**Rail-mounted column loader with vacuum pick-up**

**Who needs it**
- Panel-processing plants that feed saws and machining centres from stacks of board. Two people now carry each sheet.
- The plant runs the loader for two shifts in wood dust, and its own fitters repair it.

**What it must do**
- Carry one 40 kg sheet, 2,440 × 1,220 × 18 mm, flat.
- Serve stations along 3.8 m of track, on both sides.
- Pick and place with sheet centres 1.0 to 1.35 m from the track's middle, 500 to 1,700 mm above the floor. Long edges stay parallel to the track. Sheets may overhang it.
- Move at 0.9 m/s along the track and 0.4 m/s up and down. Carry a sheet across the track in 5 s.
- Repeat a position within ±2 mm.

**Limits**
- Track at most 6.5 m long and 1.2 m wide on the floor, without the floor conduit. Height at most 2.9 m.
- At most 1,300 kg without the cabinet.
- Flat concrete floor, no pit. It must not tip if floor bolts are left out.

**Supplies**
- A separate cabinet beside the track gives 220 V three-phase motor supplies, 4.4 kW in all, and 24 V.
- Compressed air at 6 bar.

**Safety**
- Stop to IEC 60204-1, category 1.
- Loss of power must not drop the arm or the sheet.
- Loss of air must leave time to set the sheet down.

**Upkeep**
- Wearing parts from catalogues, changed with hand tools.
- Regular greasing with the covers on.

**Business**
- 120 a year, built to order; a middle-priced machine.
- The maker is a welding and sheet-metal shop with some machining. Its milling table is much shorter than the track, and the volume pays for no dies or moulds.

**Design reasoning**

**What the sheet and the stations ask for**

The sheet weighs 40 kg, or 392 N. The hard case is that weight at full reach, square to the track, on a base that may be only 1.2 m wide. Stations differ in distance, height and side, but every sheet must land parallel to the track.

**Getting across the track**

A beam that slides through the column could serve both sides. To reach 1.35 m on one side and then the other, it would stick out about as far behind the column, into the aisle. A slewing column keeps the arm on the working side.

With a fixed 1.35 m arm, a station at 1.0 m could only be met by slewing off square by arccos(1.0/1.35) = 42°, which skews the sheet. So the machine has four axes: travel, slew, lift and reach.

**A long bed on a short milling table**

Two 200 × 200 × 6 tubes in S235, with cross members, make a 5,720 mm bed on ten levelling feet. That length is a 784 mm carriage, 4,756 mm of travel and 90 mm for each stop. Hollow section keeps the mass down. With an estimated 5.7 kN on one beam between feet 1,390 mm apart, sag is FL³/48EI = 0.05 mm.

The rails cannot lie on raw tube. Flats are welded on in lengths, then milled, drilled and tapped as the bed is moved along the table. Each flat keeps a 3 mm shoulder, against which the rail or rack is pushed, so there are no shims.

**Travel**

A ball screw loses on length: with a 28 mm core and 3.8 m between bearings it whips at about 15.1·10⁷·28/3,800² = 290 rpm, while 0.9 m/s on a 40 mm lead needs 1,350. A module 2 rack has no such limit.

A 4.8 N m servo, a 10:1 gearbox and a pinion of 30 mm pitch radius give 4.8·10/0.03·0.93 = 1,490 N. The moving mass is about 540 kg, so that allows 2.8 m/s². The 8 N m brake alone gives 2,670 N and stops the carriage in about 130 mm, delay included. The limit switches trip 180 mm before the buffers.

**Slew**

One four-point ball ring takes weight and tilting moment, and leaves an open middle for cables. Its 126 outer teeth, a 21-tooth pinion and a 50:1 gearbox turn 3.2 N m into 890 N m. Reaching 45°/s in 0.5 s with an estimated 400 kg m² needs about 630 N m. Half a turn then takes 180/45 + 0.5 = 4.5 s.

Four spigoted posts fix this drive's centre distance. The rack drives have wide holes instead, are set to mesh, and are then dowelled.

**Lift**

The column is a 260 × 180 × 8 tube with two size 25 rails on its front. A screw would manage this stroke, but a rack shares the travel's pinion and so saves the plant a spare. Arm, frame and sheet weigh about 175 kg, or 1,720 N. The drive gives 4.8·20/0.03·0.93 = 2,980 N, and its spring-applied brake holds 8·20/0.03 = 5,300 N. There is no counterweight.

**An arm that stays light at the tip**

The arm is an 80 × 120 × 5 tube. Frame and sheet, about 64 kg, hang 1,422 mm from its root at full reach. They bend it by FL³/3EI = 0.8 mm and stress it to 15 MPa.

The cup frame runs on one rail beneath. A 400 W servo in the arm's root pulls it by a toothed belt, so about 3.5 kg of motor and gearbox stay off the slider. The drive gives 460 N rated and 1,150 N peak. Speeding 64 kg up at 3 m/s² takes 190 N. The belt is set to 575 N in each run, half the peak, so the slack run does not go loose. The pulley's shaft then carries 1,150 N, and the gearbox allows 1,400 N. Catalogues count that at the shaft's middle, but the belt runs 27 mm out on a 35 mm shaft, so the allowance there is still to be worked out.

**Holding the sheet when something fails**

Eight 100 mm cups at 60 kPa, counted as 90 mm across, hold 8·382 = 3,050 N. Two ejectors each feed four cups: the outer pair of one bar and the inner pair of the other. Either ejector alone holds the sheet level with 1,500 N.

Suction valves are open without power. A 5 l receiver inside the column should feed both ejectors for 5 s; a full lowering takes 1,580/400 = 4 s.

Travel, slew and lift have spring brakes. Reach has none, since the arm is level; its drive shorts the motor.

**What 120 a year allows**

Plates are laser-cut. The carriage plate, turntable and saddle are then faced and drilled in jigs. Covers are 2 mm DC01, folded and welded at the edges. Pinion guards, bore liners and board covers are sintered in PA12, which needs no mould. The frame is slotted aluminium profile, so fitters can move or replace its parts. Rails, blocks, racks, ring, gearboxes, servos, cups and air parts are bought.

**Cables through four axes**

Energy chains serve travel, lift and reach. At the slew, the loom rises through 110 mm bores and twists inside the column. It parts at a plug behind a hatch. Bed, carriage, column and arm each have their own earth lead.

**Assembly and service**

1. Weld, mill and level the bed, then fit rails and racks.
2. Run on the carriage and fit the stops, travel drive, ring and slew drive.
3. Crane on the column; lower the saddle from its top; fit the lift drive.
4. Bolt on the arm; fit the reach drive, belt and cup frame.
5. Fit chains, cables and covers.

Hoods lift off after four screws. The lift's brake is in its motor, so the arm must be propped before that motor comes out. The slewing ring can be changed only with the column off.

**Check against the brief**

- Payload 40 kg: met on tight board; one ejector alone holds 3.8 times the weight at 60 kPa. Raw board leaks: whether 70 l/min keeps up that vacuum is to be tested, and if not, larger ejectors must go in.
- Stations along 3.8 m: met, 4.40 m between limit switches.
- Both sides, edges parallel: met, 123° each way between switches.
- Sheet centres 1.0 to 1.35 m: met, 875 to 1,525 mm between switches.
- Heights 500 to 1,700 mm: met beside the track, 430 to 1,950 mm at the cups' lips. On the energy chain's side, a sheet held close to the track at 500 mm clears the chain by only about 25 mm. Over the carriage a held sheet stops at 890 mm to clear the hoods.
- Speeds: met by calculation. The travel motor turns at 0.9·10/0.03 = 300 rad/s and the lift motor at 0.4·20/0.03 = 267; both are rated for 1,500/4.8 = 312.
- Crossing in 5 s: met for a sheet at 890 mm or above, 4.5 s; missed well below that. At 500 mm, lifting it clear of the hoods and lowering it again add about 1 s each. At least 1.5 s of that must overlap the slew, on a path past the hoods still to be worked out.
- Repeat within ±2 mm: to be tested. The slew mesh has 0.28 mm of play at 252 mm radius, which is 1.5 mm in all at 1,350 mm. A catalogue slew pinion, with thinner teeth, may add to that.
- Track size: met, 5,720 × 1,008 mm. At one end of travel the energy chain's loop stands out about 160 mm past the bed, which makes 5.9 m. The bed stands on the flat floor, with no pit.
- Height: met, 2.56 m over the lifting sling left on the eye bolts.
- Mass: estimated at about 1,100 kg, to be weighed.
- Tipping: to be tested. About 2,400 N at full side reach would raise a foot. The controller stops the lift at 1,500 N above the load, 1,890 N in all. Fixed torque caps in the lift drive must back this up, in case the controller fails; as modelled, that drive can still peak at 2.5 times its rated torque. Lifting is to be capped at 5.1 N m, or 5.1·20/0.03 = 3,400 N; arm and frame take 1,330 N of that, which leaves 2,070 N at the cups. Pressing down is to be capped at 0.5 N m, or 330 N, as arm, frame and sheet add their 1,720 N: 2,050 N in all. Each foot plate has an anchor hole.
- 4.4 kW, 220 V and 6 bar: met; the 220 V motors are rated 1.5 + 1 + 1.5 + 0.4 = 4.4 kW, and the air parts work at 6 bar.
- Stop category 1: provided for. The drives brake, and power is cut 0.5 s later; stopping distances are to be tested. The buffers are a last resort and are not sized for full speed. That is missed: they and their stops are still to be worked out, the travel's for ½·540·0.9² = 219 J plus the motor's share; longer ones cost travel.
- Power loss: met for the arm by its brake; for the sheet, to be tested over a stand and missed elsewhere. The open valves hold it only while there is air, and a blackout that also stops the compressor leaves the receiver's 5 s. A backup supply in the cabinet must run the controller, the drives and the 24 V that opens the brakes for 10 s, and store at least 4.4·10 = 44 kJ. The arm hangs on one pinion and one brake, so nobody may stand under it. A fence with interlocked gates, delivered with the machine, keeps people out. A second hold for the arm is missed: a spring-applied clamp on the lift rails, held open electrically so that loss of air cannot lock the arm, must hold well over the estimated 1,720 N whenever the drives are off. Which clamp, and its room beside the lift chain, are still to be worked out.
- Air loss: to be tested over a stand, with only 1 s in hand; missed elsewhere. The sheet must hang over a stand, because the cups do not reach the floor, and swinging it to one first makes 4.5 + 4 = 8.5 s. A second 5 l receiver must stretch the air to 10 s, if the first one proves its 5 s; its place and its hoses are still to be worked out.
- Catalogue wearing parts, hand tools: missed in part. Guides, racks, cups, belt and motors are catalogue parts, but the pinions, the belt's idler and the cups' stems, springs and bushes are made to drawing, and the slewing ring needs a crane. Catalogue pinions, idler and spring plungers must replace the made ones; their sizes, and how the gearbox shafts, idler axle and cup plates take them, are still to be worked out. Does the buyer accept a crane for the ring?
- Greasing with the covers on: to be tested. Two distributors serve the travel and lift blocks, the ring and the gear meshes. The reach blocks keep their own nipples, 8 mm above the slider plate, where a grease gun's fit is to be tested.
- Two shifts in wood dust: not shown. The blocks have wipers, the ring is sealed and the ejectors have filters, but rails and racks lie open. Whether they need brushes or covers is to be tested, and the life of guides, gears and belt worked out.
- Middle price: not costed; parts and hours must be added up before release.

The model that follows does not have the second receiver, the buffers and stops for full speed, the clamp on the lift rails, the lift drive's torque caps, or the catalogue pinions, idler and plungers. All of them must be in it before its release. The fence and the cabinet with its backup supply stand apart from the machine and are not drawn; the model's notes still drop the brakes at once when the mains fail, and must be changed to suit.

design.py (build123d, millimetres) builds the pieces and their assembly, and ends with product, the parts list, where each made piece names the folder of its shop programs. Its other words: bodies: what moves as one, the first standing still; joins: how the copies of a body hold; joints: a tree, each at 0 in the pose drawn; stops: copies that meet at the end of a range; loops: pins that close a linkage; couples: gears, screws, belts and cables; springs: their two ends; cables: drawn only; order: each copy with the way it comes from, and how far; show: about six seconds of the product at work; carries: the load of its use; yearly: how many are made in a year; spec: the ratings, loads, sizes and flows of such a product; drives: what moves each axis; tools: tool points with their payload. Part 1 of 5:

FILE: design.py
"""Rail-mounted column loader with a vacuum frame: travel, slew, lift and reach."""
import math

from build123d import *


# ---- Standard parts
CLEAR = {3: 3.4, 4: 4.5, 5: 5.5, 6: 6.6, 8: 9, 10: 11, 12: 13.5, 20: 22}
PITCH = {3: 0.5, 4: 0.7, 5: 0.8, 6: 1, 8: 1.25, 10: 1.5, 12: 1.75, 20: 2.5}
CAP_HEAD = {3: (5.5, 2.5), 4: (7, 3), 5: (8.5, 4), 6: (10, 5), 8: (13, 6), 10: (16, 8), 12: (18, 10)}  # ISO 4762: head, key
COUNTERBORE = {6: 11, 10: 18}
DOWEL_D, DOWEL_L, DOWEL_SEAT, DOWEL_SLIDE, DOWEL_CLEAR = 10, 30, 9.97, 10.03, 10.3  # ISO 2338, pressed into one piece and free in the other
CLINCH_HOLE, WASHER_T, THICK_WASHER_T, DRIVE_WASHER_T = 6.4, 1.6, 3, 4
EARTH_LUG_L, EARTH_LUG_T, EARTH_D = 22, 1, 4
SHEET, BEND_R = 2, 2  # all covers
PLATE_T, THICK_LUG_T, LUG_T, LEAD_IN = 20, 12, 8, 0.5
SENSOR_D, SENSOR_GAP, SENSOR_L, SENSOR_THREAD, SHORT_SENSOR_L, SHORT_SENSOR_THREAD = 12, 2, 65, 50, 35, 30  # inductive switches M12 x 1
GREASE_PORTS = (-16, -5.5, 5.5, 16)
LINE_D, LINE_Z, CLIP_T = 4, 3, 2  # a grease line or switch lead, and how far its clips hold it off a face
LINE_CLIP, LINE_COMB, HOSE_CLIP = (LINE_D, [0], 4, 8, CLIP_T), (LINE_D, GREASE_PORTS, 4, 24, CLIP_T), (6, [0], 6, 10, 4)  # line, lanes, screw, its offset, foot

# ---- Size 25 profile rail and square block (ISO 12090-1), module 2 rack
RAIL_W, RAIL_H, RAIL_PITCH, RAIL_SEAT, RAIL_CAP_T = 23, 22, 60, 13, 2.5
RAIL_SIDE = [(RAIL_W / 2, 0), (RAIL_W / 2, 6), (8, 9.5), (8, 13), (RAIL_W / 2, 16.5), (RAIL_W / 2, 19.5), (9, RAIL_H)]
LONG_RAIL, SHORT_RAIL = 1980, 1740
BLOCK_L, BLOCK_W, BLOCK_H, BLOCK_HOLES, BLOCK_THREAD, NIPPLE_L, NIPPLE_Z = 84, 48, 40, 35, 8, 10, 32
MODULE, RACK_TEETH, RACK_W, RACK_SCREWS, RACK_SEAT, RACK_HOLE_Y = 2, 160, 24, 8, 18, 3
RACK_L = math.pi * MODULE * RACK_TEETH
RACK_PIN_D, RACK_PIN_L, RACK_PIN_SEAT = 6, 30, 5.97  # ISO 2338, one in each length of rack
PAD_W, PAD_T, SHOULDER_H = 30, 8, 3  # a flat under every rail and rack; its seat and datum shoulder are milled after welding
TRACK_PADS = 5  # the bed is longer than the milling table, so its pads are in lengths and it is moved along

# ---- Bed
BED_L, BED_Z, BEAM, BEAM_WALL, BEAM_Y, END_T = 5720, 130, 200, 6, 250, 5
BED_TOP = BED_Z + BEAM
BED_HALF = BEAM_Y + BEAM / 2
CROSS_W, CROSS_H, CROSS_WALL, CROSS_L = 100, 150, 5, 2 * BEAM_Y - BEAM
VENT_D = 6
FOOT_PITCH, FOOT_Y, FOOT_D, FOOT_H = 1390, 378, 100, 172
FOOT_XS = [BED_L / 2 + k * FOOT_PITCH for k in range(-2, 3)]
FOOT_PLATE_W, FOOT_PLATE_T, FOOT_PLATE_OUT = 160, 12, 36
ANCHOR_AT, ANCHOR_D = (60, 5), 18  # for an M16 floor anchor beside each foot, set on site
RAIL_X, RAIL_Y, RAIL_Z = 10, 300, BED_TOP + PAD_T
TRACK_PAD_L = (2 * LONG_RAIL + SHORT_RAIL) // TRACK_PADS
RACK_X, RACK_Y, BED_RACKS = 25, 172, 5
STOP_X, STOP_Y, STOP_W, STOP_FOOT, STOP_H, STOP_T, RIB_T = 62, 225, 50, 60, 80, 8, 5
STOP_HOLES = [(-20, -10), (-20, 10)]
STOP_PAD_T = 12
BIG_BUFFER, REACH_BUFFER, SMALL_BUFFER = (40, 28, 8, 20), (25, 20, 6, 10), (20, 15, 6, 8)  # across, long, thread, stud
TRAVEL_FLAG_L, LIFT_FLAG_L, FLAG_W, FLAG_Y, SENSOR_INSET = 190, 40, 20, -270, 150  # a switch trips 180 before its buffer; the brake alone stops the carriage in 130
TRAY_X, TRAY_L, TRAY_Y, TRAY_W, ANGLE, ANGLE_T = 60, 2870, -475, 150, 40, 4
TRAY_BRACKET_XS, TRAY_BRACKET_L, TRAY_BRACKET_W, TRAY_BRACKET_T = (230, 1330, 2650), 230, 60, 20
BED_EARTH_X = 2866
CONNECTOR_X, CONNECTOR_L, CONDUIT_D, CONDUIT_DROP, PLUG_AT = 2900, 56, 48, 36, (4640, -1400)

# ---- Carriage, about the slew axis
CARRIAGE_X = 2840
CAR_FRONT, CAR_REAR, CAR_HALF = -410, 370, 345
CAR_Z = RAIL_Z + BLOCK_H
CAR_TOP = CAR_Z + PLATE_T
CAR_BLOCKS = [(x, y) for x in (CAR_FRONT + 45, CAR_REAR - 45) for y in (-RAIL_Y, RAIL_Y)]
CABLE_BORE, LINER_T, LINER_PLAY = 110, 4, 0.4
CLAMP_PCDS = (160, 260, 315)  # four holes each hold the column's flange, the carriage plate and the turntable while they are faced
SKIRT_Z, DECK_Z, DECK_OPENING, DECK_SEAM = 375, 490, 410, 1
SKIRT_END_YS, SKIRT_SIDE_XS = [30 + 75 * k for k in range(5)], (-335, -60, 110, 280)
NOTCH_X0, NOTCH_X1, NOTCH_Z, TRIM_T = -285, -150, 480, 1.5
DUCT_Y, DUCT_W, DUCT_OUT, DUCT_KNEE = -48, 70, 66, 446
HOOD_X, HOOD_Y, HOOD_FOOT, TRAVEL_HOOD_H, SLEW_HOOD_H, TRAVEL_HOOD_Y = 140, 200, 22, 265, 352, 155
HOOD_HOLES = [(x, y) for x in (-40, 40) for y in (-113, 113)]
HOOD_WINDOW = (126, 190)
TOW_W, TOW_T, TOW_HOLE_YS = 60, 8, (-325, -275)
GREASE_AT, GREASE_HOLES = (-385, -135), [(0, -36), (0, 36)]
LOOM_Z, LOOM_CLAMP_AT, LOOM_CLAMP_H, LOOM_CLAMP_HOLES = 354, (-262, DUCT_Y), 43, [(0, -31), (0, 31)]
CAR_EARTH_AT = (-140, -245)
MOTOR_LOOM_Z, MOTOR_LANE, CABLE_CLAMP_H, CABLE_CLAMP_HOLES = 424, 6, 43, [(0, -17), (0, 17)]
MOTOR_LOOM = [(-290, -150), (-290, 45), (-250, 145), (-250, 180), (-250, 290), (255, 290), (335, 225), (335, 145)]  # round the ring gear
CABLE_CLAMPS = [(-290, -110, 90), (-290, 15, 90), (-250, 168, 90), (-120, 290, 0), (120, 290, 0), (335, 185, 90)]  # x, y, heading
SLEW_LEAD = [(240, 215), (362, 215), (362, -250), (290, -250), (240, -300), (115, -300)]  # from the far slew switch
LEAD_CLIPS = [(280, 215, 0), (362, 140, 90), (362, 0, 90), (362, -140, 90), (320, -250, 0), (160, -300, 0)]
FRONT_LINE_X, REAR_LINE_X, PINION_LINE_X = -285, 195, -392  # where grease lines run across the plate's underside
GREASE_COMBS = [(x, GREASE_AT[1], 0) for x in (-310, -130, 30, 165)]
GREASE_CLIPS = ([(FRONT_LINE_X, y, 90) for y in (-255, -5, 145, 215)] + [(REAR_LINE_X, y, 90) for y in (-240, 0, 140, 205, 275)]
                + [(PINION_LINE_X, y, -90) for y in (-10, 135)])  # one on each side of the rack
RING_NIPPLE_ANGLE, RING_LINE_R, GEAR_LINE_AT, LINE_HOLE_D = 255, 123, (262, -50), 16  # two lines rise through the plate

# ---- Drives: size 120 planetary gearbox, 110 flange servo
GEARBOX_D, SPIGOT_D, SPIGOT_L, GEARBOX_PCD, ONE_STAGE_L, TWO_STAGE_L = 120, 90, 17, 108, 125, 150
SHAFT_D, SHAFT_FROM, SHAFT_TO = 32, 20, 70
KEY_W, KEY_H, KEY_L, KEY_SUNK, KEYWAY_TO = 10, 8, 40, 5, 19.3  # DIN 6885
SERVO, SERVO_SPIGOT, SERVO_PCD, SERVO_SHAFT, SERVO_FLANGE_T = 110, 95, 130, 19, 12
TRAVEL_SERVO_L, SLEW_SERVO_L, LIFT_SERVO_L, PLUG_OUT = 215, 195, 215, 81
LIFT_PLUGS = [(55, 26, 130), (190, 20, 92)]  # along the case, across, out from its axis
POWER_D, ENCODER_D, GRIP_L = 10, 7, 8  # motor cables, and how far a plug's gland grips them
TRAVEL_RATIO, SLEW_RATIO, LIFT_RATIO, REACH_RATIO = 10, 50, 20, 10
PINION_TEETH, PINION_END, HUB_D, END_WASHER_D, END_WASHER_T = 30, SHAFT_TO + 1, 50, 42, 5
PINION_R = MODULE * PINION_TEETH / 2
MESH = RACK_W / 2 - MODULE + PINION_R  # from a rack's middle to its pinion's axis
BACKLASH, SLEW_BACKLASH = 0.06, 0.01  # of the module; the slewing ring's teeth bring their own, so its pinion is cut nearly full
DRIVE_PLATE, DRIVE_PLATE_T, MESH_HOLE_D = (130, 190), 12, 13
DRIVE_HOLES = [(x, y) for x in (-30, 30) for y in (-80, 80)]
DRIVE_DOWELS = [(-52, -66), (52, 66)]
DRIVE_WINDOW = 100
GUARD_R, GUARD_H, GUARD_T, GUARD_HOLES = 40, 62, 4, [(-12, -61), (12, -61)]
TRAVEL_AT = (-340, RACK_Y - MESH)

# ---- Slewing ring and turntable
SLEW_POSE, SLEW_LIMIT = -5, 135
RING_MODULE, RING_TEETH, SLEW_TEETH, SLEW_FACE = 4, 126, 21, 36
RING_BORE, RING_RACE, RING_H, RING_STEP, RING_INNER_PCD, RING_OUTER_PCD, RING_BOLTS = 342, 414, 56, 11, 368, 455, 12
RING_SEAT, RING_PLAY, PILOT_H, PILOT_PLAY = 34, 0.2, 3, 0.1  # the inner ring's bolts are sunk; each ring sits on a faced seat round a pilot
TABLE_D, TABLE_BORE, TABLE_LUG_R, TABLE_LUG_W, TABLE_SEAT = 490, 290, 298, 64, 9
CAR_PILOT_D, TABLE_PILOT_D = RING_BORE - PILOT_PLAY, RING_RACE + RING_PLAY - PILOT_PLAY
TABLE_Z = CAR_TOP + RING_H
SLEW_AT = (RING_MODULE * (RING_TEETH + SLEW_TEETH) / 2, 0)
POST_D, POST_H, POST_SPIGOT_D, POST_SPIGOT_L = 28, 78, MESH_HOLE_D - 0.1, 4
SLEW_STOP_R, SLEW_BLOCK, SLEW_BLOCK_HOLES, SLEW_BLOCK_BUFFER = 280, (40, 60, 84), [(0, 13), (0, 47)], 64
SWITCH_BRACKET_W, SWITCH_BRACKET_H, SWITCH_BRACKET_HOLES = 32, 36, [(34, -8), (34, 8)]

# ---- Column; the arm points to -x
FLANGE_D, FLANGE_PCD, FLANGE_BOLTS = 390, 350, 18
FLANGE_HUB_D, FLANGE_HUB_H = 286, 5  # what the facing cut leaves; it leads the column into the turntable
DOWEL_ANGLES, KEY_HOLE_ANGLES = (20, 180), (-60, 60)  # the column fits one way only
COL_X, COL_Y, COL_WALL, COL_L, CAP_T = 180, 260, 8, 1980, 12
COL_Z = TABLE_Z + 2 * PLATE_T
COL_FACE = -COL_X / 2
ARM_Y, LIFT_SPAN, LIFT_RACK_Y, LIFT_RAIL_Z = 30, 146, -100, COL_Z + 10
LIFT_RAIL_YS = (ARM_Y - LIFT_SPAN / 2, ARM_Y + LIFT_SPAN / 2)
LIFT_STOP_Y = (LIFT_RAIL_YS[0] + LIFT_RACK_Y) / 2
LIFT_DOWN, LIFT_UP = 890, 690
STOP_BLOCK, STOP_BLOCK_HOLES, STOP_BLOCK_BUFFER = (25, 50, 75), [(0, 21), (0, 39)], 62
EYES = [(-40, 10), (25, -75)]
CABLE_EXIT_Z, CABLE_EXIT_D, COL_EARTH_Z = 1470, 50, 1380
HATCH, HATCH_R, HATCH_Z, HATCH_LAP = (160, 400), 20, 1330, 22  # hand hole in the column's back
HATCH_HOLES = [(y, z) for y in (-92, 92) for z in (-195, -65, 65, 195)]
COL_CLAMP_HOLES = [(LIFT_RAIL_YS[0], HATCH_Z - COL_Z + z) for z in (-211, -106, 104, 211)]  # hold the tube while it is milled; a rail pad and the hatch cover them
SOCKET_SIZE, SOCKET_X, SOCKET_Z, SOCKET_L, SOCKET_HOLES = (70, 50), -30, 1250, 60, [(-22, 30), (22, 30)]  # the arm's loom parts here
RECEIVER_D, RECEIVER_L, RECEIVER_Z, RECEIVER_FOOT = 140, 360, 1560, 76  # 5 l of air inside the column
RECEIVER_HOLES, RECEIVER_PORTS, PORT_L = [(0, 60), (0, 300)], [(20, 25), (-30, -10)], 12

# ---- Saddle and arm
SADDLE_X = COL_FACE - PAD_T - BLOCK_H
SADDLE_FACE = SADDLE_X - PLATE_T
SADDLE_Z0, SADDLE_Z1, SADDLE_FOOT, LIFT_BLOCK_ZS = 1470, 1720, (-125, 145), (1515, 1675)
LIFT_BLOCKS = [(y, z) for y in LIFT_RAIL_YS for z in LIFT_BLOCK_ZS]
LIFT_AT = (LIFT_RACK_Y - MESH, 1622)
LIFT_SENSORS = [(ARM_Y - 20, 1484), (ARM_Y + 20, 1484)]
LIFT_CLIP = (-78, 1598.5, 0)  # holds the grease line to the pinion
ARM_W, ARM_H, ARM_WALL, ARM_L, ARM_Z = 80, 120, 5, 1924, 1593
ARM_X = SADDLE_FACE - PLATE_T
ARM_TOP = ARM_Z + ARM_H / 2
ARM_BOLTS = LIFT_BLOCKS + [(y, ARM_Z + 20) for y in LIFT_RAIL_YS]
ARM_DOWELS = [(y, ARM_Z - 20) for y in LIFT_RAIL_YS]
ARM_FACING_HOLES = [(y, z + 28) for y, z in LIFT_BLOCKS]  # hold the flange while it is faced
GUSSET_L, GUSSET_H = 120, 55
POWER_CLIP, ENCODER_CLIP = ((d, [0], 4, 16, CLIP_T) for d in (POWER_D, ENCODER_D))
MOTOR_CLIPS = [(POWER_CLIP, -212), (ENCODER_CLIP, -245)]  # under the beam: they keep the lift motor's cables above the cup frame
ARM_RAIL_X, ARM_RAIL_Z = ARM_X - ARM_L, ARM_Z - ARM_H / 2 - PAD_T
NOSE_X, NOSE_R, COVER_W, COVER_Z, RAMP_X0, RAMP_X1 = -2144, 34, 200, 1523, -745, -585
ROOT_X, ROOT_W, ROOT_TOP, ROOT_R = -545, 480, 1723, 30
SLOT_XS, SLOT_L, SLOT_H, SLOT_Z, PANE_T = (-1665, -1115), 410, 22, 1628, 3
PANE = (SLOT_L + 30, SLOT_H + 18, 4)
TAPE_T = 1  # foam tape lets the acrylic panes grow on the steel
COVER_SCREW_ZS, COVER_SCREW_XS = (1540, 1595, 1650, 1705), (-1950, -1400, -850)
LID_AT, LID_WINDOW, LID_HOLES = (-410, 130), (190, 170), [(x, y) for x in (-106, 106) for y in (-60, 60)]  # over the air parts and the board

# ---- Reach drive: size 70 right-angle gearbox, HTD 5M belt
REACH, REACH_BUFFER_Z = 800, 1535
BELT_Y, BELT_W, BELT_T, BELT_PITCH, PULLEY_TEETH, PULLEY_D, PULLEY_W, PULLEY_RIM = 99, 25, 2, 5, 32, 49.8, 30, 53.4
PULLEY_X, IDLER_X = -495, -2075
GROOVE_D, GROOVE_PCD = 3.2, PULLEY_D - 1.2
IDLER_FACE, IDLER_HUB_D, RIM_D, RIM_T, RIM_PCD = 27, 32, 60, 2.5, 39  # the rims stand 3 above the belt's back
TENSION_X, THRUST_X, TENSION_H, TENSION_SCREW_L = -572, -542, 32, 50  # an M8 screw between the belt's runs pushes the drive back: 575 N in each run
BELT_UNDER = ARM_Z - PULLEY_D / 2 - BELT_T
AXLE_D, BEARING_D, BEARING_W, SPACER_D, SPACER_L, AXLE_L, AXLE_THREAD, AXLE_HEAD = 12, 28, 8, 16, 14, 144, 22, 9  # bearing 6001
BEARING_SEAT = BEARING_D + 0.04  # room for retaining compound
SLEEVE_D, SLEEVE_L = 20, 97  # the idler's sleeve is welded through both walls of the beam
REACH_BOX, REACH_SHAFT, REACH_KEYWAY_TO, SMALL_SPIGOT, SMALL_PCD, SMALL_KNEE, SMALL_INPUT = 70, 16, 10.3, 52, 62, 77, 75
SMALL, SMALL_SHAFT, SMALL_SERVO_PCD, SMALL_SERVO_L = 60, 14, 70, 110
CHEEK_Y, CHEEK_W, THIN_PLATE = 121, 80, 5
SHELF_X0, SHELF_X1, SHELF_Y0, SHELF_Y1 = -537, -307, -8, 258
SHELF_SCREWS = [(x, ARM_Y + y) for x in (-515, -422, -329) for y in (-20, 20)]
SHELF_TOP = ARM_TOP + THIN_PLATE
EJECTORS, TANK_AT, REGULATOR_AT = [(-500, 115), (-456, 115)], (-455, 225), (-335, 225)
EJECTOR_HOLES, TANK_HOLES, REGULATOR_HOLES = [(-16, -35), (16, 35)], [(-68, 0), (30, -31)], [(0, -25), (0, 25)]
ARM_EARTH_AT = (-322, 165)
BOARD_L, BOARD_W, BOARD_T, STANDOFF_H = 110, 60, 1.6, 8
BOARD_HOLES = [(x, y) for x in (-50, 50) for y in (-25, 25)]
CAR_BOARD_AT, ARM_BOARD_AT = (20, -300), (-380, 125)
INPUT_XS, OUTPUT_XS, TRUNK_X, SOCKET_Y = [11.5 * (k - 3.5) for k in range(8)], [12 * k for k in range(4)], -26, 22
BOX, BOX_WALL, BOX_HOLES, ENTRY_SLOT = (120, 70, 28), 2.5, [(-66, 0), (66, 0)], (96, 11)  # a closed cover over each board

# ---- Cup frame: 40 x 40 profile with 8 mm slots
PROFILE, SLOT_W, SLOT_LIP, PROFILE_BORE = 40, 8, 2.5, 6.8
FRAME_X, FRAME_SPAN, CUP_BAR_L = -800, 900, 1480
CUP_BAR_XS = (FRAME_X - FRAME_SPAN / 2, FRAME_X + FRAME_SPAN / 2)
SLIDER_T, SLIDER_SEAT, SLIDER_BLOCK_XS = 12, 5.5, (CUP_BAR_XS[0] + 15, FRAME_X - 10)
SLIDER_TOP = ARM_RAIL_Z - BLOCK_H
FRAME_TOP = SLIDER_TOP - SLIDER_T
FRAME_Z = FRAME_TOP - PROFILE / 2
SLIDER_SCREWS = [(x, ARM_Y + s * y) for x, y in ((CUP_BAR_XS[0], 33), (FRAME_X, 85)) for s in (-1, 1)]
BRACKET_X, BRACKET_W, BRACKET_H, BRACKET_LEG, BRACKET_T = CUP_BAR_XS[0] - PROFILE / 2, 50, 130, 90, 12
BRACKET_TOP = BELT_UNDER - THIN_PLATE  # clears the idler's rims
BRACKET_HOLE_YS, BRACKET_HOLE_ZS, CLAMP_X, CLAMP_L = (-13, 13), (FRAME_Z, FRAME_TOP + SLIDER_T / 2), 55, 44
CLAMP_HOLES = [(x, y) for x in (-12, 12) for y in (-17, 17)]
CUP_PITCH, CUP_INSET, CUP_D, CUP_Z, CUP_H, DISC_T, SWIVEL_H, CUP_STROKE = 470, 40, 100, 1290, 22, 12, 36, 25
CUP_YS = [ARM_Y + (k - 1.5) * CUP_PITCH for k in range(4)]
CUP_PLATE_W, CUP_PLATE_T, CUP_PLATE_HOLES = 46, 6, [(-CUP_INSET, -12), (-CUP_INSET, 12)]
CUP_PLATE_Z = FRAME_TOP - PROFILE - CUP_PLATE_T
BUSH_D, BUSH_L, BUSH_COLLAR_D, BUSH_COLLAR_T = 20, 38, 26, 4  # M20 x 1.5
BUSH_NOSE_D, BUSH_NOSE_L = 15, 33  # reaches down inside the spring: the stem is guided over 75
STEM_D, STEM_STOP_D, STEM_THREAD, STEM_NUT, STEM_THREAD_L, STEM_PLAY = 12, 15, 10, 8, 13, 0.06
STEM_RELIEF_D, STEM_RELIEF_W = {8: 6.2, 10: 7.8}, 2.5
STEM_Z = CUP_Z + CUP_H + DISC_T + SWIVEL_H
STEM_L = CUP_PLATE_Z + BUSH_L - STEM_Z
SPRING_D, SPRING_WIRE, SPRING_L = 19, 1.4, CUP_PLATE_Z - BUSH_COLLAR_T - STEM_Z
STEM_SHOULDER = SPRING_L - BUSH_NOSE_L - CUP_STROKE
CLEAT_Z = 5  # a held sheet lies on the cup's cleats, so far above the free lip
MANIFOLD_HOLES, MANIFOLD_PORTS, MANIFOLD_H, FLOW_VALVE_L = [(-42, 0), (42, 0)], (-26, -13, 13, 26), 20, 22
FEELER_Y, FEELER_PIVOT, FEELER_LEVER, FEELER_ANGLE, ROLLER_D = -140, 77, 66, 30, 18

# ---- Energy chains: pitch, width, height, each link's heading, screw, screws across
TRAVEL_CHAIN = (80, 130, 50, [180] * 21 + [165, 110, 58, 18, 8, 6, 4, 3, 2] + [0] * 13, 6, 100)
LIFT_CHAIN = (47, 55, 36, [180] * 10 + [144, 108, 72, 36] + [0] * 8, 5, 26)
REACH_CHAIN = (33, 40, 22, [180] * 13 + [135, 90, 45, 0, 0], 4, 18)
TRAVEL_CHAIN_X, LIFT_CHAIN_Y, LIFT_CHAIN_Z, TONGUE_T = 2810, 170, 1594, 2.5
CHAIN_PLATE_T, CHAIN_PLAY, CHAIN_BEND, CHAIN_END_PLAY = 2.5, 0.2, 60, 2
RELIEF_H, ARM_CLAMP_Z = 40, 1635  # the looms are clamped where they leave the chains

# ---- The hoses to the cup frame run in the reach chain, which lies in a trough on the slider, inside the arm's cover
REACH_CHAIN_X, HOSE_X, HOSE_Y, HOSE_LUG_XS = -900, -838, -38, (-680, -935, -1190)
HOSE_CLAMP_W, HOSE_CLAMP_H, HOSE_CLAMP_HOLES = 42, REACH_CHAIN[2], [(0, -16), (0, 16)]
HOSE_LANES = [(8, 8), (8, -1), (4, -9)]  # across, beside the clamp's middle
TROUGH_X0, TROUGH_X1, TROUGH_W, TROUGH_H, TROUGH_WINDOW, TROUGH_HOLES = -1325, -675, 50, 14, (-820, -762), [(-856, -10), (-856, 10)]
RISER_X0, RISER_X1, RISER_H, RISER_HOLES = -890, -825, 40, [(-875, 0), (-840, 0)]
TROUGH_Z = SLIDER_TOP + RISER_H
REACH_WARNING = 75  # the trough's ends trip the switches so far before the buffers; the slider stops in 45
REACH_SENSOR_XS = (TROUGH_X1 - REACH_WARNING, TROUGH_X0 - REACH + REACH_WARNING)
ARM_LEAD_Z, ARM_CLIP_XS = 1638, [-650 - 250 * k for k in range(6)]

SUB = Mode.SUBTRACT


# ================================================================ Patterns and features
def polar(r, degrees):
    return r * math.cos(math.radians(degrees)), r * math.sin(math.radians(degrees))


def bolt_circle(pcd, count, start=0):
    return [polar(pcd / 2, start + 360 * k / count) for k in range(count)]


def about(centres, pattern):
    return [(a + x, b + y) for a, b in centres for x, y in pattern]


def block_holes(centres):
    return about(centres, [(x * BLOCK_HOLES / 2, y * BLOCK_HOLES / 2) for x in (-1, 1) for y in (-1, 1)])


def rail_holes(length):
    return [((k + 0.5) * RAIL_PITCH, 0) for k in range(length // RAIL_PITCH)]


def rack_holes(racks):
    return [((k + 0.5) * RACK_L / RACK_SCREWS, RACK_HOLE_Y) for k in range(racks * RACK_SCREWS)]


def rack_pins(racks):
    return [((k + 0.5) * RACK_L, RACK_HOLE_Y) for k in range(racks)]


def headed(spots, pattern):
    """A pattern of holes at each (x, y, heading)."""
    return [tuple((Pos(x, y) * Rot(0, 0, heading) * Pos(*hole)).position)[:2] for x, y, heading in spots for hole in pattern]


def prism(sketch, z0, z1, plane=Plane.XY, mode=Mode.ADD):
    """Extrudes a sketch between two heights over a plane."""
    return extrude(plane.offset(z0) * sketch, amount=z1 - z0, dir=plane.z_dir, mode=mode)


def circles(d, points=((0, 0),)):
    with BuildSketch(mode=Mode.PRIVATE) as s:
        with Locations(*points):
            Circle(d / 2)
    return s.sketch


def outline(*corners):
    """A polygon; a third number rounds that corner."""
    turn = sum(a[0] * b[1] - a[1] * b[0] for a, b in zip(corners, corners[1:] + corners[:1]))
    with BuildSketch(mode=Mode.PRIVATE) as s:
        Polygon(*[c[:2] for c in corners[::1 if turn > 0 else -1]], align=None)
        for x, y, r in (c for c in corners if len(c) > 2 and c[2]):
            fillet(s.vertices().sort_by_distance((x, y, 0))[0], r)
    return s.sketch


def rect(x0, x1, y0, y1, r=0):
    return outline((x0, y0, r), (x1, y0, r), (x1, y1, r), (x0, y1, r))


def centred(w, h, r=0, at=(0, 0)):
    return rect(at[0] - w / 2, at[0] + w / 2, at[1] - h / 2, at[1] + h / 2, r)


def hexagon(flats):
    return outline(*bolt_circle(flats / math.cos(math.radians(30)), 6))


def slots(length, width, points, angle=0):
    with BuildSketch(mode=Mode.PRIVATE) as s:
        with Locations(*points):
            SlotOverall(length, width, rotation=angle)
    return s.sketch


def boss(d, z0, z1, points=((0, 0),), plane=Plane.XY):
    prism(circles(d, points), z0, z1, plane)


def holes(d, z0, z1, points=((0, 0),), plane=Plane.XY):
    prism(circles(d, points), z0, z1, plane, SUB)


def turned(*corners, mode=Mode.ADD):
    """Revolves (radius, z) corners about z."""
    revolve(Plane.XZ * outline(*corners), Axis.Z, mode=mode)


def tube(w, h, wall, z0, z1, plane):
    """A cold-formed hollow section (EN 10219)."""
    prism(centred(w, h, 2 * wall), z0, z1, plane)
    prism(centred(w - 2 * wall, h - 2 * wall, wall), z0, z1, plane, SUB)


def folded(*corners, t=SHEET, r=BEND_R):
    """The section of a bent sheet whose metal lies left of the line; a third number is that bend's inside radius."""
    points = [Vector(*c[:2]) for c in corners]
    ways = [(b - a).normalized() for a, b in zip(points, points[1:])]
    right, left = [], []
    for c, p, a, b in zip(corners, points, ways[:1] + ways, ways + ways[-1:]):
        q = p + Vector(-a.Y - b.Y, a.X + b.X) * (t / (1 + a.dot(b)))
        inside, turn = c[2] if len(c) > 2 else r, a.cross(b).Z
        radii = (0, 0) if abs(turn) < 1e-9 else (inside + t, inside) if turn > 0 else (inside, inside + t)
        right.append((p.X, p.Y, radii[0]))
        left.append((q.X, q.Y, radii[1]))
    return outline(*right, *left[::-1])


def gear(module, teeth, backlash=BACKLASH):
    """Involute teeth of 20 degrees, one of them on +x."""
    pitch_r = module * teeth / 2
    base, root, tip = pitch_r * math.cos(math.radians(20)), pitch_r - 1.25 * module, pitch_r + module
    involute = lambda r: math.tan(math.acos(base / r)) - math.acos(base / r)
    half = lambda r: math.degrees((math.pi / 2 - backlash) / teeth + involute(pitch_r) - involute(max(r, base)))
    blend = 0.45 * module
    foot, flare = root + blend, math.degrees(blend / root)
    radii = [max(base, foot) + (tip - max(base, foot)) * f for f in (0, 0.15, 0.4, 0.7, 1)]
    with BuildSketch(mode=Mode.PRIVATE) as s:
        with BuildLine(mode=Mode.PRIVATE) as tooth:
            for side in (-1, 1):
                Spline(*[polar(r, side * half(r)) for r in radii])
                ThreePointArc(polar(foot, side * half(foot)), polar(root + 0.3 * blend, side * (half(foot) + 0.3 * flare)), polar(root, side * (half(foot) + flare)))
                if base > foot:
                    Line(polar(foot, side * half(foot)), polar(base, side * half(base)))
            ThreePointArc(polar(tip, -half(tip)), polar(tip, 0), polar(tip, half(tip)))
            ThreePointArc(polar(root, half(foot) + flare), polar(root, 180 / teeth), polar(root, 360 / teeth - half(foot) - flare))
        add(Face(Wire([edge.rotate(Axis.Z, 360 * k / teeth) for k in range(teeth) for edge in tooth.edges()])))
    return s.sketch


def chain_pins(chain, headings=None):
    """The pins of an energy chain in its own plane, from the first end."""
    pins = [(0, 0)]
    for heading in headings or chain[3]:
        pins += about(pins[-1:], [polar(chain[0], heading)])
    return pins


def chain_rise(chain):
    return chain_pins(chain)[-1][1]


def chain_bends(chain, shift=0):
    """How far each link is bent against the one before, once the last end has rolled along by shift."""
    drawn, (x, z) = chain[3], chain_pins(chain)[-1]
    crown, rolled, tightness = sum(heading > 90 for heading in drawn), shift / chain[0] / 2, 1
    for _ in range(30):
        marks = [min(max(crown + (k + rolled - crown) * tightness, 0), len(drawn) - 1) for k in range(len(drawn))]
        headings = [drawn[int(m)] + (drawn[math.ceil(m)] - drawn[int(m)]) * (m % 1) for m in marks]
        end = chain_pins(chain, headings)[-1]
        rolled, tightness = rolled + (x + shift - end[0]) / chain[0] / 2, tightness * end[1] / z
    return [round(a - b, 3) for a, b in zip([180] + headings, headings)]


def chain_holes(chain, end):
    """The two screws of a chain's first (0) or last (-1) end bracket: along and across."""
    return [(round(chain_pins(chain)[end][0] + chain[2] / 2 + 15), side * chain[5] / 2) for side in (-1, 1)]


# ---- Places that follow from the sizes
RING_OUTER_HOLES = bolt_circle(RING_OUTER_PCD, RING_BOLTS, 180 / RING_BOLTS)
TRAY_Z = CAR_TOP + TOW_T - chain_rise(TRAVEL_CHAIN) - ANGLE_T
TOW_X = TRAVEL_CHAIN_X + chain_holes(TRAVEL_CHAIN, -1)[0][0] - CARRIAGE_X
LIFT_CHAIN_X = ARM_X - LIFT_CHAIN[2] / 2 + chain_rise(LIFT_CHAIN)
TRAVEL_SENSORS = [(CAR_FRONT + SENSOR_INSET, FLAG_Y), (CAR_REAR - SENSOR_INSET, FLAG_Y)]
SLEW_ENDS = [(side, side * (SLEW_LIMIT - 180)) for side in (1, -1)]  # where the turntable's lug stands at each end
# The lug covers a switch for the last 12 degrees; the brake alone stops the loaded arm in 7.5
SLEW_SENSORS = [(*headed([(0, 0, end)], [(SLEW_STOP_R, side * (SENSOR_D - TABLE_LUG_W) / 2)])[0], end) for side, end in SLEW_ENDS]
SLEW_STOPS = [(*headed([(0, 0, end)], [(SLEW_STOP_R, side * (TABLE_LUG_W / 2 + BIG_BUFFER[1]))])[0], end + 90 - 90 * side) for side, end in SLEW_ENDS]
FLANGE_HOLES = bolt_circle(FLANGE_PCD, FLANGE_BOLTS, 180 / FLANGE_BOLTS)
FLANGE_DOWELS = [polar(FLANGE_PCD / 2, angle) for angle in DOWEL_ANGLES]
FLANGE_CLAMP_HOLES, CAR_CLAMP_HOLES, TABLE_CLAMP_HOLES = (bolt_circle(pcd, 4, 45) for pcd in CLAMP_PCDS)
KEY_HOLES = [polar(RING_INNER_PCD / 2, angle) for angle in KEY_HOLE_ANGLES]  # as the column slews, a key reaches each bolt of the inner ring
LIFT_DOWELS = about([LIFT_AT], [(-x, y) for x, y in DRIVE_DOWELS])
LIFT_STOPS = [Plane((COL_FACE, LIFT_STOP_Y, z), x_dir=(0, -side, 0), z_dir=(-1, 0, 0)).location
              for side, z in ((-1, SADDLE_Z0 - LIFT_DOWN - SMALL_BUFFER[1]), (1, SADDLE_Z1 + LIFT_UP + SMALL_BUFFER[1]))]
SKIRT_FRONT_YS = [side * y for side in (-1, 1) for y in SKIRT_END_YS if abs(side * y - DUCT_Y) > DUCT_W / 2]
SKIRT_REAR_YS = [side * y for side in (-1, 1) for y in SKIRT_END_YS]


# ================================================================ Bed
def make_side_beam():
    half = BED_L / 2 - END_T
    with BuildPart() as p:
        tube(BEAM, BEAM, BEAM_WALL, -half, half, Plane.YZ)
        holes(CLEAR[10], BEAM / 2 - BEAM_WALL, BEAM / 2, [(end * (BED_L / 2 - STOP_X - x), STOP_Y - BEAM_Y + y) for end in (-1, 1) for x, y in STOP_HOLES])
    return p.part


def make_cross_member():
    with BuildPart() as p:
        tube(CROSS_W, CROSS_H, CROSS_WALL, -CROSS_L / 2, CROSS_L / 2, Plane.YZ)
        holes(VENT_D, -CROSS_H / 2, 0)  # vent for welding
    return p.part


def make_end_plate():
    inner = CROSS_L / 2
    with BuildPart() as p:
        prism(outline((-BED_HALF, 0), (BED_HALF, 0), (BED_HALF, BEAM, 8), (inner, BEAM, 8), (inner, CROSS_H, 3), (-inner, CROSS_H, 3), (-inner, BEAM, 8), (-BED_HALF, BEAM, 8)), 0, END_T)
    return p.part


def make_foot_plate():
    half, inner = FOOT_PLATE_W / 2, CROSS_L / 2 - FOOT_Y
    with BuildPart() as p:
        prism(outline((-half, inner), (half, inner), (half, FOOT_PLATE_OUT, 25), (-half, FOOT_PLATE_OUT, 25)), 0, FOOT_PLATE_T)
        holes(CLEAR[20], 0, FOOT_PLATE_T)
        holes(ANCHOR_D, 0, FOOT_PLATE_T, [ANCHOR_AT])
    return p.part


def pad(length, width, points, pins=()):
    """The seat of a rail or rack of that width, which is pushed against the shoulder."""
    half = PAD_W / 2
    with BuildPart() as p:  # the drill's run-out in the tube beneath is left off
        prism(outline((-half, -PAD_T), (half, -PAD_T), (half, SHOULDER_H), (width / 2, SHOULDER_H), (width / 2, 0), (-half, 0)), 0, length, Plane.YZ)
        holes(6, -PAD_T, 0, points)
        if pins:
            holes(RACK_PIN_SEAT, -PAD_T, 0, pins)
    return p.part


def make_track_pad():
    return pad(TRACK_PAD_L, RAIL_W, rail_holes(TRACK_PAD_L))


def make_bed_rack_pad():
    return pad(int(RACK_L), RACK_W, rack_holes(1), rack_pins(1))


def angle_section(w=ANGLE, h=ANGLE, t=ANGLE_T):
    return outline((0, 0), (w, 0), (w, t), (t, t), (t, h), (0, h))


def tray_angle(side):
    xs = (TRAVEL_CHAIN_X + chain_holes(TRAVEL_CHAIN, 0)[0][0], CONNECTOR_X)
    with BuildPart() as p:
        prism(angle_section(), -TRAY_L / 2, TRAY_L / 2, Plane.YZ)
        holes(CLEAR[6], 0, ANGLE_T, [(side * (x - TRAY_X - TRAY_L / 2), (TRAY_W - TRAVEL_CHAIN[5]) / 2) for x in xs])
        if side < 0:
            holes(4, 0, ANGLE_T, [(TRAY_X + TRAY_L / 2 - BED_EARTH_X, (TRAY_W - TRAVEL_CHAIN[5]) / 2)])  # earth screw
    return p.part


def make_outer_tray_angle():
    return tray_angle(1)


def make_inner_tray_angle():
    return tray_angle(-1)


def make_tray_bracket():
    with BuildPart() as p:
        prism(centred(TRAY_BRACKET_W, TRAY_BRACKET_T), 0, TRAY_BRACKET_L, Plane.YZ)
    return p.part


def make_stop_angle():
    with BuildPart() as p:
        prism(angle_section(STOP_FOOT, STOP_H, STOP_T), -STOP_W / 2, STOP_W / 2, Plane.YZ)
        holes(CLEAR[10], 0, STOP_T, [(y, -x) for x, y in STOP_HOLES])
        holes(CLEAR[8], -STOP_T, 0, [(0, CAR_Z + PLATE_T / 2 - BED_TOP)], Plane.XZ)
    return p.part


def make_stop_rib():
    w, h = STOP_FOOT - STOP_T, STOP_H - STOP_T
    with BuildPart() as p:
        prism(outline((0, 0), (w, 0), (w, 5), (8, h), (0, h)), 0, RIB_T)
    return p.part


def make_stop_pad():
    with BuildPart() as p:  # backs the beam's wall from inside and takes the stop's screws
        prism(rect(-52, 28, -STOP_W / 2, STOP_W / 2, 5), -STOP_PAD_T, 0)
        holes(10, -STOP_PAD_T, 0, STOP_HOLES)
    return p.part


def switch_flag(length):
    with BuildPart() as p:
        prism(centred(length, FLAG_W, 3), 0, LUG_T)
    return p.part


def make_travel_flag():
    return switch_flag(TRAVEL_FLAG_L)


def make_lift_flag():
    return switch_flag(LIFT_FLAG_L)


# ================================================================ Carriage
def make_carriage_plate():
    mid, top = PLATE_T / 2, PLATE_T + PILOT_H
    with BuildPart() as p:  # faced on both sides
        prism(rect(CAR_FRONT, CAR_REAR, -CAR_HALF, CAR_HALF, 4), 0, PLATE_T)
        boss(CAR_PILOT_D, PLATE_T, top)
        chamfer(p.edges().sort_by(Axis.Z)[-1], LEAD_IN)
        holes(CABLE_BORE, 0, top)
        holes(CLEAR[8], 0, top, CAR_CLAMP_HOLES)
        holes(LINE_HOLE_D, 0, top, [polar(RING_LINE_R, RING_NIPPLE_ANGLE), GEAR_LINE_AT])
        prism(centred(DRIVE_WINDOW, DRIVE_WINDOW, 10, TRAVEL_AT), 0, PLATE_T, mode=SUB)
        holes(CLEAR[6], 0, PLATE_T, block_holes(CAR_BLOCKS))
        holes(10, 0, PLATE_T, bolt_circle(RING_INNER_PCD, RING_BOLTS))
        holes(8, 0, PLATE_T, about([TRAVEL_AT, SLEW_AT], DRIVE_HOLES) + [(TOW_X, y) for y in TOW_HOLE_YS])
        holes(MESH_HOLE_D, PLATE_T - POST_SPIGOT_L - 0.5, PLATE_T, about([SLEW_AT], DRIVE_HOLES))
        holes(DOWEL_SEAT, 0, PLATE_T, about([TRAVEL_AT], DRIVE_DOWELS))
        holes(CLEAR[12], 0, PLATE_T, headed(SLEW_STOPS, SLEW_BLOCK_HOLES))
        holes(SENSOR_D, 0, PLATE_T, TRAVEL_SENSORS)  # M12 x 1
        holes(5, 0, PLATE_T, about([GREASE_AT], GREASE_HOLES) + about([TRAVEL_AT], GUARD_HOLES) + about([LOOM_CLAMP_AT], LOOM_CLAMP_HOLES))
        holes(5, mid, PLATE_T, headed(CABLE_CLAMPS, CABLE_CLAMP_HOLES) + headed(SLEW_SENSORS, SWITCH_BRACKET_HOLES))
        holes(4, PLATE_T - 8, PLATE_T, [CAR_EARTH_AT] + about([CAR_BOARD_AT], BOX_HOLES) + headed(LEAD_CLIPS, [(0, LINE_CLIP[3])]))
        holes(4, 0, 8, headed(GREASE_CLIPS, [(0, -LINE_CLIP[3])]) + headed(GREASE_COMBS, [(0, -LINE_COMB[3])]))
        holes(3, PLATE_T - 8, PLATE_T, about([CAR_BOARD_AT], BOARD_HOLES))
        holes(5, CAR_FRONT, CAR_FRONT + 10, [(y, mid) for y in SKIRT_FRONT_YS], Plane.YZ)
        holes(5, CAR_REAR - 10, CAR_REAR, [(y, mid) for y in SKIRT_REAR_YS], Plane.YZ)
        for y in (-CAR_HALF, CAR_HALF - 10):
            holes(5, y, y + 10, [(x, mid) for x in SKIRT_SIDE_XS], Plane.XZ)
    return p.part


def carriage_cover(side):
    """Half of the deck with its three skirts; side is the sign of y."""
    screw_z, top = CAR_Z + PLATE_T / 2, DECK_Z + SHEET
    skirt = [(side * (CAR_HALF - 20), DECK_Z), (side * CAR_HALF, DECK_Z), (side * CAR_HALF, SKIRT_Z)][::side]
    with BuildPart() as p:
        prism(folded((CAR_FRONT, SKIRT_Z), (CAR_FRONT, DECK_Z), (CAR_REAR, DECK_Z), (CAR_REAR, SKIRT_Z)), *sorted((-side * DECK_SEAM / 2, -side * (CAR_HALF - BEND_R))), Plane.XZ)
        prism(folded(*skirt), CAR_FRONT + BEND_R, CAR_REAR - BEND_R, Plane.YZ)
        holes(DECK_OPENING, DECK_Z, top)
        hoods = [SLEW_AT, (TRAVEL_AT[0], TRAVEL_HOOD_Y)]
        for hood in hoods:
            prism(centred(*HOOD_WINDOW, 5, hood), DECK_Z, top, mode=SUB)
        holes(CLINCH_HOLE, DECK_Z, top, about(hoods, HOOD_HOLES))
        holes(CLEAR[5], CAR_FRONT - SHEET, CAR_FRONT, [(y, screw_z) for y in SKIRT_FRONT_YS], Plane.YZ)
        holes(CLEAR[5], CAR_REAR, CAR_REAR + SHEET, [(y, screw_z) for y in SKIRT_REAR_YS], Plane.YZ)
        holes(CLEAR[5], -CAR_HALF - SHEET, CAR_HALF + SHEET, [(x, screw_z) for x in SKIRT_SIDE_XS], Plane.XZ)
        if side < 0:  # the cables come in at the side and leave into the duct
            prism(rect(NOTCH_X0, NOTCH_X1, SKIRT_Z - 10, NOTCH_Z, 5), CAR_HALF, CAR_HALF + SHEET, Plane.XZ, SUB)
            prism(rect(DUCT_Y - DUCT_W / 2 + 6, DUCT_Y + DUCT_W / 2 - 6, SKIRT_Z - 10, NOTCH_Z, 5), CAR_FRONT - SHEET, CAR_FRONT, Plane.YZ, SUB)
    return p.part


def make_near_cover():
    return carriage_cover(-1)


def make_far_cover():
    return carriage_cover(1)


def make_cable_duct():
    """Leads the arm's cables round the carriage plate's front edge."""
    half, flat = DUCT_W / 2, DUCT_W / 2 - SHEET - BEND_R
    with BuildPart() as p:
        prism(folded((0, half), (-DUCT_OUT, half), (-DUCT_OUT, -half), (0, -half)), SKIRT_Z, DECK_Z)
        prism(outline((0, SKIRT_Z), (0, DECK_Z - 2), (SHEET + BEND_R + 1 - DUCT_OUT, DUCT_KNEE - 3), (-DUCT_OUT, DUCT_KNEE - 3), (-DUCT_OUT, SKIRT_Z)), -half, half, Plane.XZ, Mode.INTERSECT)
        prism(folded((-1, DECK_Z - 2), (-DUCT_OUT, DUCT_KNEE), (-DUCT_OUT, SKIRT_Z)), -flat, flat, Plane.XZ)
    return p.part


def hood_half(height):
    x, y, foot = HOOD_X / 2, HOOD_Y / 2, HOOD_X / 2 - 18
    with BuildPart() as p:
        prism(folded((-x, y - SHEET), (-x, -y), (x, -y)), 0, height)
        prism(rect(-foot - 2, foot + 2, -y, -y + SHEET), 0, 5, mode=SUB)  # bend reliefs
        prism(folded((-y - HOOD_FOOT, 0), (-y + SHEET, 0), (-y + SHEET, 10)), -foot, foot, Plane.YZ)
        holes(CLEAR[5], 0, SHEET, HOOD_HOLES)
    return p.part


def make_travel_hood_half():
    return hood_half(TRAVEL_HOOD_H)


def make_slew_hood_half():
    return hood_half(SLEW_HOOD_H)


def make_hood_lid():
    x, y, r = HOOD_X / 2, HOOD_Y / 2, BEND_R + SHEET
    with BuildPart() as p:
        prism(outline((-x, -y, r), (x, -y, 1), (x, y, r), (-x, y, 1)), 0, SHEET)
    return p.part


def make_tow_arm():
    with BuildPart() as p:
        prism(rect(-TOW_W / 2, TOW_W / 2, TRAY_Y - TRAVEL_CHAIN[1] / 2, TOW_HOLE_YS[1] + 15, 6), 0, TOW_T)
        holes(CLEAR[8], 0, TOW_T, [(0, y) for y in TOW_HOLE_YS])
        holes(6, 0, TOW_T, [(0, TRAY_Y + y) for _, y in chain_holes(TRAVEL_CHAIN, -1)])
    return p.part


# ================================================================ Drives
def make_drive_plate():
    with BuildPart() as p:
        prism(centred(*DRIVE_PLATE, 10), -DRIVE_PLATE_T, 0)
        prism(centred(32, 54, 8, (0, DRIVE_PLATE[1] / 2)), -DRIVE_PLATE_T, 0, mode=SUB)  # way for the motor's cables
        holes(SPIGOT_D, -DRIVE_PLATE_T, 0)
        chamfer(p.edges().filter_by(GeomType.CIRCLE).group_by(SortBy.RADIUS)[-1].sort_by(Axis.Z)[-1], 0.5)
        holes(CLEAR[8], -DRIVE_PLATE_T, 0, bolt_circle(GEARBOX_PCD, 4, 45))
        holes(MESH_HOLE_D, -DRIVE_PLATE_T, 0, DRIVE_HOLES)  # wide, to set the backlash on a rack; the slew's posts fill them
        holes(DOWEL_SLIDE, -DRIVE_PLATE_T, 0, DRIVE_DOWELS)  # reamed with the plate beneath once the mesh is set; here at their drawn places
    return p.part


def pinion(module, teeth, face, backlash=BACKLASH):
    with BuildPart() as p:
        boss(HUB_D, -PINION_END, -SHAFT_FROM)
        chamfer(p.edges().sort_by(Axis.Z)[-1], 1)
        prism(gear(module, teeth, backlash), -PINION_END, face - PINION_END)
        turned((0, -PINION_END), (SHAFT_D / 2, -PINION_END), (SHAFT_D / 2, -SHAFT_FROM - 1), (SHAFT_D / 2 + 1, -SHAFT_FROM), (0, -SHAFT_FROM), mode=SUB)
        prism(rect(0, KEYWAY_TO, -KEY_W / 2, KEY_W / 2), -PINION_END, -SHAFT_FROM, mode=SUB)  # without the broach's corner radius of 0.4
    return p.part


def make_rack_pinion():
    return pinion(MODULE, PINION_TEETH, RACK_W)


def make_slew_pinion():
    return pinion(RING_MODULE, SLEW_TEETH, SLEW_FACE, SLEW_BACKLASH)


def sleeve(outer, bore, length, edge=0):
    with BuildPart() as p:
        boss(outer, 0, length)
        if edge:
            chamfer(p.edges().sort_by(Axis.Z)[-1], edge)
        holes(bore, 0, length)
    return p.part


def make_end_washer():
    return sleeve(END_WASHER_D, CLEAR[12], END_WASHER_T, 1)


def make_drive_post():
    r, end = POST_SPIGOT_D / 2, -POST_SPIGOT_L
    half = [(CLEAR[8] / 2, end), (r - LEAD_IN, end), (r, end + LEAD_IN), (r, 0), (POST_D / 2, 0)]
    with BuildPart() as p:  # its spigots fix the slew gears' centre distance
        turned(*half, *[(x, POST_H - z) for x, z in half[::-1]])
    return p.part

def make_turntable():
    with BuildPart() as p:  # faced on both sides
        boss(TABLE_D, 0, PLATE_T)
        prism(rect(-TABLE_LUG_R, 0, -TABLE_LUG_W / 2, TABLE_LUG_W / 2, 2), 0, PLATE_T)  # meets the stops and trips the switches
        boss(TABLE_PILOT_D, -PILOT_H, 0)
        chamfer(p.edges().sort_by(Axis.Z)[0], LEAD_IN)
        holes(TABLE_BORE, -PILOT_H, PLATE_T)
        holes(CLEAR[8], -PILOT_H, PLATE_T, TABLE_CLAMP_HOLES)
        holes(CLEAR[10], -PILOT_H, PLATE_T, RING_OUTER_HOLES + KEY_HOLES)
        holes(COUNTERBORE[10], TABLE_SEAT, PLATE_T, RING_OUTER_HOLES)
        holes(12, -PILOT_H, PLATE_T, FLANGE_HOLES)
        holes(DOWEL_SEAT, -PILOT_H, PLATE_T, FLANGE_DOWELS)
    return p.part


def make_pinion_guard():
    inner = GUARD_R - GUARD_T
    with BuildPart() as p:  # under the carriage plate and behind the saddle, open toward the rack
        turned((0, -GUARD_H), (GUARD_R, -GUARD_H, GUARD_T), (GUARD_R, 0), (inner, 0), (inner, GUARD_T - GUARD_H), (0, GUARD_T - GUARD_H))
        prism(rect(-22, 22, -68, -30, 4), -12, 0)
        holes(2 * inner, -12, 0)
        prism(rect(-GUARD_R, GUARD_R, 22, GUARD_R), -GUARD_H, 0, mode=SUB)
        prism(rect(-GUARD_R, GUARD_R, 7, GUARD_R), -GUARD_H, BED_TOP + 4 - CAR_Z, mode=SUB)
        holes(CLEAR[5], -12, 0, GUARD_HOLES)
    return p.part


def make_stop_block():
    w, length, h = STOP_BLOCK
    with BuildPart() as p:
        prism(rect(-w / 2, w / 2, 0, length), 0, h)
        holes(CLEAR[8], 0, h, STOP_BLOCK_HOLES)
        holes(6, -10, 0, [(0, STOP_BLOCK_BUFFER)], Plane.XZ)
    return p.part


def make_slew_stop():
    w, length, h = SLEW_BLOCK
    with BuildPart() as p:  # screwed from under the carriage plate
        prism(rect(-w / 2, w / 2, 0, length), 0, h)
        holes(12, 0, 24, SLEW_BLOCK_HOLES)
        holes(BIG_BUFFER[2], -BIG_BUFFER[3] - 2, 0, [(0, SLEW_BLOCK_BUFFER)], Plane.XZ)
    return p.part


def make_switch_bracket():
    h = SWITCH_BRACKET_H
    with BuildPart() as p:
        prism(folded((-13, h), (16, h), (16, 0), (44, 0)), -SWITCH_BRACKET_W / 2, SWITCH_BRACKET_W / 2, Plane.XZ)
        holes(SENSOR_D + 0.5, h, h + SHEET)
        holes(CLEAR[5], 0, SHEET, SWITCH_BRACKET_HOLES)
    return p.part


def make_bore_liner():
    r, length = (CABLE_BORE - LINER_PLAY) / 2, PLATE_T + PILOT_H
    with BuildPart() as p:  # keeps the twisting loom off the cut edges
        turned((r, 0), (r + 6, 0), (r + 6, 3), (r - LINER_T, 3, 3), (r - LINER_T, -length, 2.5), (r, -length))
    return p.part


def make_board_cover():
    length, w, h = BOX
    with BuildPart() as p:
        prism(centred(length, w, 4), 0, h)
        prism(centred(length + 24, 14, 3), 0, 3.5)
        prism(centred(length - 2 * BOX_WALL, w - 2 * BOX_WALL, 1.5), 0, h - BOX_WALL, mode=SUB)
        for y in (-SOCKET_Y, SOCKET_Y):  # the plugs pass through these
            prism(centred(*ENTRY_SLOT, 2, (0, y)), 0, h, mode=SUB)
        holes(CLEAR[4], 0, 3.5, BOX_HOLES)
    return p.part


# ================================================================ Column
def make_column_flange():
    with BuildPart() as p:  # its underside is faced after welding
        boss(FLANGE_D, 0, PLATE_T)
        boss(FLANGE_HUB_D, -FLANGE_HUB_H, 0)
        chamfer(p.edges().sort_by(Axis.Z)[0], LEAD_IN)
        holes(CABLE_BORE, -FLANGE_HUB_H, PLATE_T)
        holes(CLEAR[8], -FLANGE_HUB_H, PLATE_T, FLANGE_CLAMP_HOLES)
        holes(CLEAR[12], 0, PLATE_T, FLANGE_HOLES)
        holes(CLEAR[10], 0, PLATE_T, KEY_HOLES)
        holes(DOWEL_CLEAR, 0, PLATE_T, FLANGE_DOWELS)
    return p.part


def make_column():
    with BuildPart() as p:
        tube(COL_X, COL_Y, COL_WALL, 0, COL_L, Plane.XY)
        holes(8, COL_FACE, COL_FACE + COL_WALL, [(LIFT_STOP_Y, (stop * Pos(*h)).position.Z - COL_Z) for stop in LIFT_STOPS for h in STOP_BLOCK_HOLES], Plane.YZ)
        holes(CABLE_EXIT_D, -COL_Y / 2, 0, [(LIFT_CHAIN_X + 10, CABLE_EXIT_Z - COL_Z)], Plane.XZ)
        holes(4, -COL_Y / 2, 0, [(LIFT_CHAIN_X + 10, COL_EARTH_Z - COL_Z)], Plane.XZ)
        holes(CLEAR[6], -COL_Y / 2, 0, about([(SOCKET_X, SOCKET_Z - COL_Z)], SOCKET_HOLES), Plane.XZ)
        holes(CLEAR[8], -COL_X / 2, COL_X / 2, COL_CLAMP_HOLES, Plane.YZ)
        prism(centred(*HATCH, HATCH_R, (0, HATCH_Z - COL_Z)), 0, COL_X / 2, Plane.YZ, SUB)
        holes(5, 0, COL_X / 2, about([(0, HATCH_Z - COL_Z)], HATCH_HOLES), Plane.YZ)
        holes(CLEAR[8], 0, COL_X / 2, about([(0, RECEIVER_Z - COL_Z)], RECEIVER_HOLES), Plane.YZ)
    return p.part


def lid(w, h, points):
    with BuildPart() as p:
        prism(centred(w, h, 10), 0, SHEET)
        holes(CLEAR[5], 0, SHEET, points)
    return p.part


def make_column_hatch():
    return lid(HATCH[0] + 2 * HATCH_LAP, HATCH[1] + 2 * HATCH_LAP, HATCH_HOLES)


def make_column_cap():
    with BuildPart() as p:
        prism(centred(COL_X, COL_Y, 2 * COL_WALL), 0, CAP_T)
        holes(12, 0, CAP_T, EYES)
    return p.part


def make_lift_rail_pad():
    return pad(LONG_RAIL, RAIL_W, rail_holes(LONG_RAIL))


def make_lift_rack_pad():
    return pad(LONG_RAIL, RACK_W, rack_holes(2), rack_pins(2))


def wall_lug(width, reach, screw, points):
    """Stands out from a wall by reach to the middle of what it carries"""
    with BuildPart() as p:
        prism(outline((-20, -reach), (20, -reach), (20, width / 2, 5), (-20, width / 2, 5)), -LUG_T, 0)
        holes(screw, -LUG_T, 0, points)
    return p.part


def make_lift_chain_lug():
    return wall_lug(LIFT_CHAIN[1], LIFT_CHAIN_Y - COL_Y / 2, LIFT_CHAIN[4], [(0, y) for _, y in chain_holes(LIFT_CHAIN, 0)])
